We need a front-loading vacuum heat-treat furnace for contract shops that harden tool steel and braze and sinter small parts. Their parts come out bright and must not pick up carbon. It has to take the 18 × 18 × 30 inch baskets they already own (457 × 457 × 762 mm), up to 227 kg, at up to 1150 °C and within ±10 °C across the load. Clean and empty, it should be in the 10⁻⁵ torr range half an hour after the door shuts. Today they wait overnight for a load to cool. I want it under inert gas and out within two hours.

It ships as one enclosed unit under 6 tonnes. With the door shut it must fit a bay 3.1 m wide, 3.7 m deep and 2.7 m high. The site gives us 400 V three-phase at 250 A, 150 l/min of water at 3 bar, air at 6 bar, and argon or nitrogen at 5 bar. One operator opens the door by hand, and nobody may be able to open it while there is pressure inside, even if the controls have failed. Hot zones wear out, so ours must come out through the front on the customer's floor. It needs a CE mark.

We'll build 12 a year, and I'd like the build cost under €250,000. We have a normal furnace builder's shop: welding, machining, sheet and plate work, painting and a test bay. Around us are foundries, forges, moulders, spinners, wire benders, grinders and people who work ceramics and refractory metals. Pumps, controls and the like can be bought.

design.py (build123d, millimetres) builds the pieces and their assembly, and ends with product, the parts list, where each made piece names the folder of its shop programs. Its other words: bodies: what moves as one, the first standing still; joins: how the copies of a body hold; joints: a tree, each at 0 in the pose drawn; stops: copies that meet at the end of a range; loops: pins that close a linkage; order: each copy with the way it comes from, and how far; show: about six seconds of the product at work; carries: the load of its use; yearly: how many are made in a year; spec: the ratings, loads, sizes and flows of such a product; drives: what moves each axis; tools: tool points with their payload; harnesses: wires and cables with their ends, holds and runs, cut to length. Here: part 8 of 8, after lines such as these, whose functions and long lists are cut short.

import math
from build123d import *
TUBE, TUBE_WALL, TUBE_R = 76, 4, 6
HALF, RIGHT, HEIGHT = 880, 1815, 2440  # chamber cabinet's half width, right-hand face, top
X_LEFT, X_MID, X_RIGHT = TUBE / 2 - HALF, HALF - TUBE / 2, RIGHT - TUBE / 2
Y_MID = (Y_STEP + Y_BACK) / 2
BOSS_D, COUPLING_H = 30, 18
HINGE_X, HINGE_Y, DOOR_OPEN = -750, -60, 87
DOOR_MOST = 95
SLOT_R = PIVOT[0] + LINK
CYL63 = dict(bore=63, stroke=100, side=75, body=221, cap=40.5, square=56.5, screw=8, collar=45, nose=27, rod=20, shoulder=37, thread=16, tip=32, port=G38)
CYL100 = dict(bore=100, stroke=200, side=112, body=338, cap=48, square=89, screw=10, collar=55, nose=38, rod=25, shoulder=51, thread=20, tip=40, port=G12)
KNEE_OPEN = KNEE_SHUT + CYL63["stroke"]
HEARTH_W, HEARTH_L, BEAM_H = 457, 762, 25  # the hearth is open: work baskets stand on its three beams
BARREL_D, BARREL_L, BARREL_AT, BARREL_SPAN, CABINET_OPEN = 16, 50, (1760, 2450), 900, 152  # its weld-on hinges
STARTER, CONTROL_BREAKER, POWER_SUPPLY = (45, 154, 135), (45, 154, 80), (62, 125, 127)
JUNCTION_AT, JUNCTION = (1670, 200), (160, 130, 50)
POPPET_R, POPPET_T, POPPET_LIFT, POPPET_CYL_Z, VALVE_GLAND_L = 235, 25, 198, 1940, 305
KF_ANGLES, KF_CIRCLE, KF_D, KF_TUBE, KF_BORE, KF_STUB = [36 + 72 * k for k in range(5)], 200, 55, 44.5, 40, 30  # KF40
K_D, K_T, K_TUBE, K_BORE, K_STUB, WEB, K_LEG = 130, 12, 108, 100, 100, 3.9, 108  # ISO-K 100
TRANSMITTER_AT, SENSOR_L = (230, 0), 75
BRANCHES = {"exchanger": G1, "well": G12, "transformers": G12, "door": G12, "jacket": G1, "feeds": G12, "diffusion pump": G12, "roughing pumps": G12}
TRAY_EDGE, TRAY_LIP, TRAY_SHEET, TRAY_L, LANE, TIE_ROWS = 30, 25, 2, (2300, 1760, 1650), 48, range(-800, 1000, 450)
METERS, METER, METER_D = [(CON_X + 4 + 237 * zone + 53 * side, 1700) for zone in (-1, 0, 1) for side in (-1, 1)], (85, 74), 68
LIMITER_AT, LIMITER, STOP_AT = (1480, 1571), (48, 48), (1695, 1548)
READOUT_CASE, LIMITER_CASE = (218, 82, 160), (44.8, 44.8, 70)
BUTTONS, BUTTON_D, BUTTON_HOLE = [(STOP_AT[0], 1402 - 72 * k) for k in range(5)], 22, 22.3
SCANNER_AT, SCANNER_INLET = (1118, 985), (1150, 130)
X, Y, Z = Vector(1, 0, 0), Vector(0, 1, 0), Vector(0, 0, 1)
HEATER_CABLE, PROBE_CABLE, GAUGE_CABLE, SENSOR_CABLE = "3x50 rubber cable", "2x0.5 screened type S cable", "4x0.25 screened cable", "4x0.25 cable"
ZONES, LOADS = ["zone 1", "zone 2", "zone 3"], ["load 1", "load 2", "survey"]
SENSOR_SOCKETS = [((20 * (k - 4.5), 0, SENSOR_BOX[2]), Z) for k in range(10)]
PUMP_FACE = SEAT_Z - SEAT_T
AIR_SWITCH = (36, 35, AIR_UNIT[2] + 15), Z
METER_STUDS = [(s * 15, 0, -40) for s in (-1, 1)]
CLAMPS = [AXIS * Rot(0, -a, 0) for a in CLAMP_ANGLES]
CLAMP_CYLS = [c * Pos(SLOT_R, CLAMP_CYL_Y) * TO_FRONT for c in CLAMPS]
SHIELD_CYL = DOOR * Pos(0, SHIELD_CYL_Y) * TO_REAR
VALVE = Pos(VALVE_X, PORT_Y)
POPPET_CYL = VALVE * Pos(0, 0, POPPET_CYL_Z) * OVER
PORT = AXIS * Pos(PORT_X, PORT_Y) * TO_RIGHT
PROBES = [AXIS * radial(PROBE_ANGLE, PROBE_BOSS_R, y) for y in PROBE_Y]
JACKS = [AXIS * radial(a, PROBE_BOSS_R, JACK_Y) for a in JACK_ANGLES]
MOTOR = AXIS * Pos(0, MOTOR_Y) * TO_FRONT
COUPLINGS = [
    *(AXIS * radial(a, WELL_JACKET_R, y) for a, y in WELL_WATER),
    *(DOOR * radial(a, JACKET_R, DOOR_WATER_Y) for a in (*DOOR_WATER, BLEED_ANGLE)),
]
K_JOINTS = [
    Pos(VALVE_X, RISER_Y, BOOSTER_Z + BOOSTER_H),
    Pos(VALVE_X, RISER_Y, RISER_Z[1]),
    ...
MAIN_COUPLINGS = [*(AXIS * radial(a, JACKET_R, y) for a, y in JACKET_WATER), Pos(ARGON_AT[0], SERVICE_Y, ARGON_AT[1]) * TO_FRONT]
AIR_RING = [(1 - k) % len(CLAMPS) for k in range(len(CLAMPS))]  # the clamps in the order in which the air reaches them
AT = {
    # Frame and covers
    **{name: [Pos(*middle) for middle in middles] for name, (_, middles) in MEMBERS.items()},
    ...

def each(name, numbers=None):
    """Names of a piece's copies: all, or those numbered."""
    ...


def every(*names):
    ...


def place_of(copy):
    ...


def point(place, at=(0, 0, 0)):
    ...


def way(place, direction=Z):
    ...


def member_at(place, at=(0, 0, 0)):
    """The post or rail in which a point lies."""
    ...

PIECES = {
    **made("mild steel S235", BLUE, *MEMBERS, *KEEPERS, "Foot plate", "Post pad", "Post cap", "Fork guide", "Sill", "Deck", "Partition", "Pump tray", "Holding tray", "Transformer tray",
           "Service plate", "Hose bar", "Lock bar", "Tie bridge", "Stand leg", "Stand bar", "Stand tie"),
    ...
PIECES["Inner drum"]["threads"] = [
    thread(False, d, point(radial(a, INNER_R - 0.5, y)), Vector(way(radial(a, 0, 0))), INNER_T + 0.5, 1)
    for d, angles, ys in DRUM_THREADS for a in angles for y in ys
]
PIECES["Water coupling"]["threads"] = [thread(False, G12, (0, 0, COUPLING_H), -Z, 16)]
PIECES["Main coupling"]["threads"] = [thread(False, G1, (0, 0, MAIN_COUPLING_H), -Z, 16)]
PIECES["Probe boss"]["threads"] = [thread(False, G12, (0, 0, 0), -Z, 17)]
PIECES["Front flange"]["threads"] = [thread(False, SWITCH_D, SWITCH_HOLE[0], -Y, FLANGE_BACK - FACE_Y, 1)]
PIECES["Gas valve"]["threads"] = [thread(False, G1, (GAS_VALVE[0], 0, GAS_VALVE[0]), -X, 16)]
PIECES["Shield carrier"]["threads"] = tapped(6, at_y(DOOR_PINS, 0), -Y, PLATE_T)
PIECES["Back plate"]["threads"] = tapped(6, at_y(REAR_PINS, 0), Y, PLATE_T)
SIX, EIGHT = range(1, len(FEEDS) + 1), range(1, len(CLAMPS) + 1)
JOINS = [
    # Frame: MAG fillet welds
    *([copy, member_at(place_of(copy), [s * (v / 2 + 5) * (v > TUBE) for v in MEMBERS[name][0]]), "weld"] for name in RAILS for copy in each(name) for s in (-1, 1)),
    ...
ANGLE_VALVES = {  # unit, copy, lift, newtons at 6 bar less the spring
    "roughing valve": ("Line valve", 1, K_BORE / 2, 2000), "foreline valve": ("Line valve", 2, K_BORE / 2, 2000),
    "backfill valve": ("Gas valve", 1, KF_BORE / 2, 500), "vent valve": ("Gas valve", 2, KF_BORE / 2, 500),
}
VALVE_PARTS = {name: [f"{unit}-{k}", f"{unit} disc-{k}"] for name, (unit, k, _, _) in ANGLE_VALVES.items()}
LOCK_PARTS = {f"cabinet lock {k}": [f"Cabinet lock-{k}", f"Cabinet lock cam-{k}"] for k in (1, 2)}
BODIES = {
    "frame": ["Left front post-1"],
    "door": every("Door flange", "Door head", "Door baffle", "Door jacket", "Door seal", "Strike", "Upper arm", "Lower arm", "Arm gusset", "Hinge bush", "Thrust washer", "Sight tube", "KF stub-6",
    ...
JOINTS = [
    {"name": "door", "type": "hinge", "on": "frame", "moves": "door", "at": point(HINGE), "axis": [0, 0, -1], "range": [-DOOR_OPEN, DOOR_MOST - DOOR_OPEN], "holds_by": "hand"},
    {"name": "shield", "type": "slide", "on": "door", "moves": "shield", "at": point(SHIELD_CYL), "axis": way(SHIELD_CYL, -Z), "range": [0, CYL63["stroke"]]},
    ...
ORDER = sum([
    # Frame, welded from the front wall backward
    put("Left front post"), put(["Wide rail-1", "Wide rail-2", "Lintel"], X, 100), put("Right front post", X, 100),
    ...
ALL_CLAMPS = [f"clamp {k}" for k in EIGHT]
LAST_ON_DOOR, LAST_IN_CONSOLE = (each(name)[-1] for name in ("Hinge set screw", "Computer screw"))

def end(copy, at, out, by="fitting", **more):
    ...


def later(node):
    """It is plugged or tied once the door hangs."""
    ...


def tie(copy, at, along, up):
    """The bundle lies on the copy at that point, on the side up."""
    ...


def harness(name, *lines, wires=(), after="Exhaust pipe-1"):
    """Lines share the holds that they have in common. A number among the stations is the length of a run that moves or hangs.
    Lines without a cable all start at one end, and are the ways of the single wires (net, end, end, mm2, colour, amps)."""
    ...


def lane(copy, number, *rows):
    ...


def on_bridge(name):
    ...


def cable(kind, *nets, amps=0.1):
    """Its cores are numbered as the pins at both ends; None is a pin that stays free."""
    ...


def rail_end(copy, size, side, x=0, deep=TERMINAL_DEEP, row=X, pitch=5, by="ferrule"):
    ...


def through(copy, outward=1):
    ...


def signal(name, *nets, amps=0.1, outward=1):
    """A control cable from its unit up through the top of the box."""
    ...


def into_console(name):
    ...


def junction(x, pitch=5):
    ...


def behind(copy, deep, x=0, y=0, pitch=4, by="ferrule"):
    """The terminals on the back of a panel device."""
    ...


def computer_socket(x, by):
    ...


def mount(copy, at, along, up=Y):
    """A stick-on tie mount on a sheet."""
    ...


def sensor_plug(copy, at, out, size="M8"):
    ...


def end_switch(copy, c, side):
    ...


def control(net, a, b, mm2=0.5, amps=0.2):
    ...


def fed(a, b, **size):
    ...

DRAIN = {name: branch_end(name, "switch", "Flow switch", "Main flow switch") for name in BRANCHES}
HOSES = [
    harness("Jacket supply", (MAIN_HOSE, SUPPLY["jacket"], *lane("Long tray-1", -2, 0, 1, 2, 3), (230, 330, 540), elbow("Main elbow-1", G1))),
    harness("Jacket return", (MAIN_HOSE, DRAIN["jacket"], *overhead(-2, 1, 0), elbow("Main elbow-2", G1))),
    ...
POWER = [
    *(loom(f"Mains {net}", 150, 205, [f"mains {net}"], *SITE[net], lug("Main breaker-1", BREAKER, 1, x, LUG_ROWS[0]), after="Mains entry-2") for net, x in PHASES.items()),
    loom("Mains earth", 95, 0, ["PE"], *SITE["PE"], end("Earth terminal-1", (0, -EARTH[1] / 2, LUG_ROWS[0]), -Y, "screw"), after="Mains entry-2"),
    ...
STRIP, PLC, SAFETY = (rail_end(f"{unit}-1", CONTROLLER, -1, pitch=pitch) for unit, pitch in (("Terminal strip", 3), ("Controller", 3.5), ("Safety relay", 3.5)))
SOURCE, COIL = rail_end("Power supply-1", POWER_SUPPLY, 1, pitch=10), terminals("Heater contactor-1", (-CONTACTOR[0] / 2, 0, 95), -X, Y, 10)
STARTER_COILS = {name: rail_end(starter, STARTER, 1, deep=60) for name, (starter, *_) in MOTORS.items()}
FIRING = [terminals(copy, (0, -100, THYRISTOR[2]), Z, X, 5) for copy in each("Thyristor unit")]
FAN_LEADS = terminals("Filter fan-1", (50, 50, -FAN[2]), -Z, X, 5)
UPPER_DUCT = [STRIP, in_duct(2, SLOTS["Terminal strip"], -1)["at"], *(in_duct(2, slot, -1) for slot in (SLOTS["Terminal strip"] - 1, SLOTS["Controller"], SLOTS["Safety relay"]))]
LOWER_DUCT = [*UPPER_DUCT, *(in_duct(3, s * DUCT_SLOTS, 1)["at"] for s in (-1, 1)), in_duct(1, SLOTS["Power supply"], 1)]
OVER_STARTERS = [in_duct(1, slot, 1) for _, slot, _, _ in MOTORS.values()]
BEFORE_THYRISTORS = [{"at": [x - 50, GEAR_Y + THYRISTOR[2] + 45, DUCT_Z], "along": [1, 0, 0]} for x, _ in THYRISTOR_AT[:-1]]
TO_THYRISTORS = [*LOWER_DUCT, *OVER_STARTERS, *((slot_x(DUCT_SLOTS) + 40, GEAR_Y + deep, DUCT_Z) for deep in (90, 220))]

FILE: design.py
CONTROL = harness(
    "Control wires",
    (None, *UPPER_DUCT[:-2], COIL), (None, *UPPER_DUCT[:-1], PLC), (None, *UPPER_DUCT, SAFETY), (None, *LOWER_DUCT, SOURCE),
    *((None, *LOWER_DUCT, *OVER_STARTERS[:k], coil) for k, coil in enumerate(STARTER_COILS.values(), 1)),
    *((None, *TO_THYRISTORS, *BEFORE_THYRISTORS[:k], unit) for k, unit in enumerate(FIRING, 1)),
    wires=[
        *fed(SOURCE, STRIP, mm2=2.5, amps=12), *fed(STRIP, PLC, amps=1), *fed(STRIP, SAFETY, mm2=1.5, amps=3),
        # The safety relay breaks both poles: "safe" with the stop button, "shut" with the stop button or the door
        control("safe 24V", SAFETY, PLC, amps=2), control("shut 24V", SAFETY, PLC), control("safe 0V", SAFETY, STRIP, amps=0.8),
        *(control(net, a, b, 1.5, amps) for net in ("shut 24V", "shut 0V") for a, b, amps in ((SAFETY, STRIP, 1), (STRIP, COIL, 0.2))),
        control("heat", PLC, STRIP), control("heat allowed", STRIP, COIL),
        # It resets only through the mirror contacts of the heater's and the blower's contactors
        control("reset", PLC, COIL), control("heater dropped", COIL, STARTER_COILS["Blower"]), control("both dropped", STARTER_COILS["Blower"], SAFETY),
        *(wire for name, coil in STARTER_COILS.items() for wire in (
            control(f"{name} run", PLC, coil), control("shut 0V" if name == "Blower" else "safe 0V", STRIP, coil), control(f"{name} tripped", coil, PLC))),
        *(wire for zone, unit in zip(ZONES, FIRING) for wire in (
            control("shut 24V", STRIP, unit), control("0V", STRIP, unit), control(f"{zone} power", PLC, unit), *(control(f"{zone} {what}", unit, STRIP) for what in ("volts", "amps")))),
    ])

# The console's panel is wired on the bench, and plugged into the terminals on the console's floor
METER_NETS = [f"{zone} {what}" for zone in ZONES for what in ("volts", "amps")]
STOP_NETS = ("stop 11", "stop 12", "stop 21", "stop 22")
PANEL_NETS = ("automatic", "hold", "start", "cycle", "rough vacuum", "high vacuum")
PANEL_PLUG = end("Console terminals-1", (0, -30, JUNCTION[2]), Z, "pluggable 5.08 22", row=[1, 0, 0])
SWITCHES = [behind(copy, 45) for copy in ("Selector-1", "Push button-2", "Push button-1", "Cycle lamp-1", "Power lamp-1", "Emergency stop-1")]
LIMIT, DISPLAY = behind("Limit controller-1", LIMITER_CASE[2], y=12), behind("Vacuum readout-1", READOUT_CASE[2], 80, 20)
DIALS = [end(copy, (0, 0, -40), -Y, "ring M4", row=[0, 1, 0], pins={str(k): point(place_of(copy), at) for k, at in enumerate(METER_STUDS, 1)}) for copy in each("Meter")]
UP_THE_PANEL = [PANEL_PLUG, *(mount("Console panel-1", (x - 70, 0, z - 60), Z) for x, z in (*BUTTONS[::-1], STOP_AT))]
UNDER_METERS = [mount("Console panel-1", (x + 40, 0, z - 65), -X) for x, z in METERS[-2::-1]]
PANEL = harness(
    "Panel wires",
    *((None, *UP_THE_PANEL[:k], device) for k, device in enumerate(SWITCHES, 2)),
    *((None, *UP_THE_PANEL, *UNDER_METERS[:k], point(Pos(*dial["at"]), (0, 3, -55)), dial) for k, dial in enumerate(DIALS[::-1])),
    *((None, *UP_THE_PANEL, *UNDER_METERS[:k], device) for k, device in ((1, LIMIT), (3, DISPLAY))),
    wires=[
        *(control("+24V", a, b) for a, b in zip([PANEL_PLUG, *SWITCHES], [*SWITCHES[:3], SWITCHES[4]])), control("0V", PANEL_PLUG, SWITCHES[3]), control("0V", *SWITCHES[3:5]),
        *(control(net, PANEL_PLUG, device) for net, device in zip(PANEL_NETS, [*SWITCHES[:4], DISPLAY, DISPLAY])), *(control(net, PANEL_PLUG, SWITCHES[-1]) for net in STOP_NETS),
        *fed(PANEL_PLUG, LIMIT, amps=1.2), *fed(LIMIT, DISPLAY, amps=1), *(control(net, PANEL_PLUG, LIMIT) for net in ("heat", "heat allowed")),
        *(control(net, PANEL_PLUG, dial) for net, dial in zip(METER_NETS, DIALS)), *(control("0V", DISPLAY, dial) for dial in DIALS),
    ], after="Limit clip-1")

PROBE_PLUGS = [sensor_plug(copy, (0, 0, 85), Z, "M12") for copy in each("Thermocouple")]
UNDER_ROOF = [on_bridge("signals"), (610, 2110, 2315), *lane("Long tray-2", 2, 0, 1, 2, 3)]  # the bundle dips under the tray's lip
OVER_PUMPS = [tie("Cable tray-2", (-LANE, y, 0), Y, -Z) for y in TIE_ROWS[1:]]
DOWN_THE_POST = [mount(member_at(Pos(X_MID, Y_MID, z)), (X_MID, Y_MID + TUBE / 2, z), -Z) for z in (1750, 1250)]
LOCKED = [end_switch(f"Clamp cylinder-{k + 1}", CYL63, side) for k in AIR_RING for side in (1, -1)]  # the clamps' switches lie in series
GAUGES = {"pirani": sensor_plug("Pirani gauge-1", (0, 0, 105), Z, "M12"), "cold cathode": sensor_plug("Cold cathode gauge-1", (0, 0, 135), Z, "M12")}
FIELD = [
    harness("Chamber signals",
            *((*signal(zone, f"{zone} +", f"{zone} -"), *(UNDER_ROOF[:-1] if zone == ZONES[-1] else UNDER_ROOF), plug) for zone, plug in zip(ZONES, PROBE_PLUGS)),
            *((*signal(load, f"{load} +", f"{load} -"), *UNDER_ROOF, point(place, (40, 60, 125)), sensor_plug(copy, (0, 0, 30), Z, "M12")) for load, copy, place in zip(LOADS, every("Load jack", "Survey jack"), JACKS)),
            (*signal("door", "+24V", "door 2", "0V", "door 1"), *UNDER_ROOF, sensor_plug("Door switch-1", (0, 0, 25), Z, "M12")),
            (*signal("clamps", "+24V", None, "0V", "locked 0"), *UNDER_ROOF, (500, 500, 2320), LOCKED[0]),
            (*signal("clamp switch", "+24V", "clamp", "release"), *UNDER_ROOF[:-1], on_bridge("switch high"), on_bridge("switch low"), later(behind("Selector-2", 45)))),
    *(harness(f"Clamp switch link {k}", (cable(SENSOR_CABLE, "+24V", None, "0V", f"locked {k}"), a, b), after="Air elbow-2") for k, (a, b) in enumerate(zip(LOCKED[1::2], LOCKED[2::2]), 1)),
    *(harness(f"Flow switch lead {k}", (cable(SENSOR_CABLE, "+24V", None, "0V", f"{name} flow"), sensor_plug("Sensor box-1", *socket),
                                        sensor_plug(DRAIN[name]["on"], (BRANCHES[name] + 12, 11, 38), Y)))
      for k, (name, socket) in enumerate(zip(BRANCHES, SENSOR_SOCKETS), 1)),
    harness("Air switch lead", (cable(SENSOR_CABLE, "+24V", None, "0V", "air pressure"), sensor_plug("Sensor box-1", *SENSOR_SOCKETS[-2]), sensor_plug("Air unit-1", *AIR_SWITCH))),
    harness("Fan lead", (cable("2x0.75 cable", "+24V", "0V", amps=0.5), rail_end("Power supply-1", POWER_SUPPLY, -1, deep=80), FAN_LEADS)),
    harness("Console cables",
            (*signal("console", "+24V", "+24V", "0V", "0V", "heat", "heat allowed", *METER_NETS, amps=3.5), *OVER_PUMPS, *into_console("console"), junction(45)),
            (*signal("panel", *PANEL_NETS), *OVER_PUMPS, *into_console("panel"), junction(-5)),
            (*signal("stop", *STOP_NETS), *OVER_PUMPS, *into_console("stop"), junction(-35)),
            (*signal("network"), *OVER_PUMPS, *into_console("network"), computer_socket(0, "RJ45")),
            (*signal("poppet", "+24V", "poppet open", "0V", "poppet shut"), *OVER_PUMPS[:2], end_switch("Poppet cylinder-1", CYL100, 1)),
            (*signal("pressure", "+24V", None, "0V", "pressure"), *OVER_PUMPS[:2], sensor_plug("Pressure transmitter-1", (0, 0, SENSOR_L), Z, "M12")),
            (*signal("foreline", "+24V", None, "0V", "foreline"), OVER_PUMPS[0], *DOWN_THE_POST, (HALF + 20, Y_MID + 60, 1040), sensor_plug("Foreline gauge-1", (0, 0, SENSOR_L), Z, "M12")),
            (cable(PROBE_CABLE, "limit +", "limit -"), PROBE_PLUGS[-1], (X_MID, 790, 2130), *into_console("limit"), 760, behind("Limit controller-1", LIMITER_CASE[2], y=-12, by="pluggable 5.08 2")),
            *((cable(GAUGE_CABLE, f"{name} supply", None, "0V", name), plug, (1400, 850, 2100), *into_console(name), 540, behind("Vacuum readout-1", READOUT_CASE[2], x, by=socket))
              for (name, plug), x, socket in zip(GAUGES.items(), (-75, -25), ("D-sub 9", "D-sub 15"))),
            after=LAST_IN_CONSOLE),
    *(harness(name, line, after=LAST_IN_CONSOLE) for name, line in {
        "Computer supply": (cable("2x0.75 cable", "+24V", "0V", amps=3.8), junction(-70), computer_socket(100, "pluggable 5.08 2")),
        "Monitor supply": (cable("2x0.75 cable", "+24V", "0V", amps=1.3), junction(-55), (1520, 300, 1150), behind("Monitor-1", 0, 10, by="barrel")),
        "Monitor cable": (cable("USB cable"), computer_socket(-50, "USB-C"), (1340, 330, 1180), behind("Monitor-1", 0, -10, by="USB-C")),
        "Scanner lead": (cable("USB cable", amps=0.4), end("Scanner-1", (0, -190, 46), -Y, "RJ45", row=[1, 0, 0], after="Keyboard-1"), (1115, -55, 650), (1132, -38, 610),
                         *((SCANNER_INLET[0], y, z) for y, z in ((-20, 650), (-15, 745), (60, 815))), through("Cord bush-1", -1), (1200, 330, 985), computer_socket(-100, "USB-C")),
    }.items()),
]
WIRING = [*POWER, CONTROL, PANEL, *FIELD]

product = {
    "name": "Front-loading vacuum heat-treat furnace",
    "yearly": 12,
    "pieces": PIECES,
    "bodies": BODIES,
    "joins": JOINS,
    "joints": JOINTS,
    "loops": [{"between": [f"links {k}", f"clamp rod {k}"], "at": point(c, (SLOT_R, KNEE_OPEN, 0)), "axis": way(c)} for k, c in enumerate(CLAMPS, 1)],
    "stops": [
        {"joint": "door", "at": -DOOR_OPEN, "between": ["Door flange-1", "Front flange-1"]},
        {"joint": "door", "at": DOOR_MOST - DOOR_OPEN, "between": ["Upper arm-1", "Door buffer-1"]},
        {"joint": "cabinet door", "at": 0, "between": ["Cabinet gasket-1", "Switchgear box-1"]},
        {"joint": "cabinet door", "at": CABINET_OPEN, "between": ["Cabinet door-1", each("Post")[-1]]},
        *({"joint": name, "at": end, "between": parts} for name, parts in LOCK_PARTS.items() for end in (0, 90)),
        {"joint": "poppet", "at": 0, "between": ["Poppet-1", "Valve seat-1"]},
        {"joint": "poppet", "at": POPPET_LIFT, "between": ["Poppet cylinder rod-1", "Poppet cylinder-1"]},
        *({"joint": name, "at": end, "between": VALVE_PARTS[name]} for name, (_, _, lift, _) in ANGLE_VALVES.items() for end in (0, lift)),
        *({"joint": "shield", "at": end, "between": ["Shield cylinder rod-1", "Shield cylinder-1"]} for end in (0, CYL63["stroke"])),
        *({"joint": f"clamp {k}", "at": end, "between": [f"Clamp cylinder rod-{k}", f"Clamp cylinder-{k}"]} for k in EIGHT for end in (0, CYL63["stroke"])),
    ],
    "drives": [
        {"joint": "blower", "by": ["Blower motor-1", "Blower shaft-1"], "rated": 120, "peak": 300, "speed": 8820, "brake": False},
        {"joint": "poppet", "by": ["Poppet cylinder-1", "Poppet cylinder rod-1"], "rated": 4418, "peak": 4712, "speed": 100, "brake": False},
        {"joint": "shield", "by": ["Shield cylinder-1", "Shield cylinder rod-1"], "rated": 1682, "peak": 1870, "speed": 100, "brake": False},
        *({"joint": f"clamp {k}", "by": [f"Clamp cylinder-{k}", f"Clamp cylinder rod-{k}"], "rated": 1682, "peak": 1870, "speed": 40, "brake": False} for k in EIGHT),
        *({"joint": name, "by": VALVE_PARTS[name], "rated": force, "peak": force, "speed": 50, "brake": False} for name, (*_, force) in ANGLE_VALVES.items()),
    ],
    "tools": [{"on": "Hearth beam-1", "at": point(AT["Hearth beam"][0], BEAM_H * Z), "payload_kg": 227}],
    "carries": [{"on": each("Hearth beam"), "newtons": 2230}],
    # Supplies: mains 3 x 400 V, 250 A, to the main breaker; 24 V DC, 15 A, for control, in four fused branches; air at 6 bar; water at 3 bar, 150 l/min; argon at 5 bar, regulated to 1 bar.
    # Heaters: three zones of 40 kW; contactor, thyristor unit (3 x 50 mm2, 100 A), transformer (32 V, 1250 A), bus bars, conductors, rods, two bands in series.
    # Blower 18.5 kW (4 x 10 mm2, 35 A), diffusion pump 9 kW (4 x 2.5, 13 A), vane pump 5.5 kW (4 x 2.5, 11 A), booster 2.2 kW (4 x 1.5, 4.7 A)
    # and holding pump 370 W (4 x 1.5, 1.1 A): each from its own starter.
    # Valve island 24 V (12 x 0.5): clamps, door shield, poppet, roughing, foreline, backfill and vent valves.
    # Inputs: four thermocouples (type S lead), three sockets for load and survey thermocouples (type K lead), three gauges and the pressure transmitter (4 x 0.25 screened),
    # eight flow switches, air pressure switch, door switch and the cylinders' end switches (4 x 0.25), clamp selector (3 x 0.5).
    # Console 24 V and meters (12 x 1), buttons and lamps (8 x 0.25), network (Cat6). Box fan 24 V (2 x 0.75).
    # By the safety relay's own contacts the stop button (4 x 0.75) drops every contactor, the thyristor units and the valve island, and the door switch
    # drops the heater's and the blower's contactors and the thyristor units. The limiter drops the heater's contactor.
    # The transmitter ends the backfill, and frees the clamps only at the room's pressure; the foreline gauge, water flow and air pressure guard pumps and heaters.
    # Whatever the controller does, the air that opens the clamps passes two door lock valves in series, and the chamber's own pressure shuts and vents each above 10 mbar.
    # Each outgoing earth core is wired to the earth bar, and that to the mains earth. The chamber and the cabinet's door have bonding straps. Door, fascia and console carry 24 V only.
    "harnesses": HOSES + WIRING,
    "order": ORDER,
    "show": [
        {"move": {"shield": CYL63["stroke"]}, "seconds": 0.5},
        {"move": {"door": -DOOR_OPEN}, "seconds": 1.6},
        {"move": {**dict.fromkeys(ALL_CLAMPS, CYL63["stroke"]), "shield": 0}, "seconds": 0.8},
        {"move": {"roughing valve": K_BORE / 2}, "seconds": 0.2},
        {"move": {"roughing valve": 0, "foreline valve": K_BORE / 2, "poppet": POPPET_LIFT}, "seconds": 0.4},
        {"move": {"poppet": 0, "foreline valve": 0, "shield": CYL63["stroke"]}, "seconds": 0.4},
        {"move": {"backfill valve": KF_BORE / 2, "blower": 720}, "seconds": 0.5, "steady": True},
        {"move": {"backfill valve": 0, "vent valve": KF_BORE / 2, **dict.fromkeys(ALL_CLAMPS, 0)}, "seconds": 0.8},
        {"move": {"door": 0, "vent valve": 0, "shield": 0}, "seconds": 1.6},
    ],

    "spec": {
        "grams": 5200000,
        "size": [3300, 4000, HEIGHT],  # with the door open
        "volts": 400,
        "watts": 160000,
        "hot": {**dict.fromkeys(each("Heater band"), 1315), **dict.fromkeys(each("Transformer"), 80)},
        "mates": [
            ["Motor plate-1", "IEC 160 B5 bell", point(MOTOR), [0, 1, 0]],  # frames 160 and 180 have the same flange
            ["Wheel hub-1", "keyed hub 48"],
            ["Cylinder plate-1", "ISO mounting 63", point(CLAMP_CYLS[0]), way(CLAMP_CYLS[0], -Z)],
            ["Door gland-1", "ISO mounting 63", point(SHIELD_CYL), way(SHIELD_CYL, -Z)],
            ["Valve gland-1", "ISO mounting 100", point(POPPET_CYL), way(POPPET_CYL, -Z)],
            ["Water coupling-2", "G1/2 port", point(COUPLINGS[1], COUPLING_H * Z), way(COUPLINGS[1])],
            ["Probe boss-1", "G1/2 port", point(PROBES[0]), way(PROBES[0])],
            ["Console panel-1", "22 hole", point(AT["Emergency stop"][0]), [0, -1, 0]],
            ["Console panel-1", "cutout 48", point(AT["Limit controller"][0]), [0, -1, 0]],
            ["Console panel-1", "VESA 100"],
        ],
        "work": [
            {"drive": "poppet", "by": "fluid", "out": "poppet", "travel": POPPET_LIFT, "newtons": 4000, "rated": 4712},
            {"drive": "shield", "by": "fluid", "out": "shield", "travel": CYL63["stroke"], "newtons": 300, "rated": 1682},
        ],
        "loads": [
            {"on": "Hearth beam-1", "newtons": 2230},  # the whole load on the middle beam
            {"joint": "blower", "newton_metres": 120},
            {"in": "Shell-1", "bar": 1.1},
            {"in": "Jacket-1", "bar": 3},
            {"in": "Water manifold-1", "bar": 3},
        ],
        "flows": [
            {"of": "air", "bar": 1, "in": point(PORT, -100 * Z), "out": point(VALVE, (150, 0, PUMP_FACE - 40)), "open": {"poppet": POPPET_LIFT}, "shut": {"poppet": 0}, "bore": 100},
            {"of": "air", "bar": 1, "in": point(PORT, -100 * Z), "out": point(K_JOINTS[0], -50 * Z), "open": {"roughing valve": K_BORE / 2}, "shut": {"roughing valve": 0}, "bore": 30},
            {"of": "water", "bar": 3, "in": point(MAIN_COUPLINGS[0]), "out": point(MAIN_COUPLINGS[1]), "bore": 15},
            {"of": "water", "bar": 3, "in": point(COUPLINGS[0]), "out": point(COUPLINGS[1]), "bore": 10},
            {"of": "water", "bar": 3, "in": point(COUPLINGS[3]), "out": point(COUPLINGS[2]), "bore": 10},
            {"of": "water", "bar": 3, "in": point(AT["Gland nut"][0], 40 * Z), "out": point(AT["Gland nut"][1], 40 * Z), "bore": 20},
        ],
    },
}
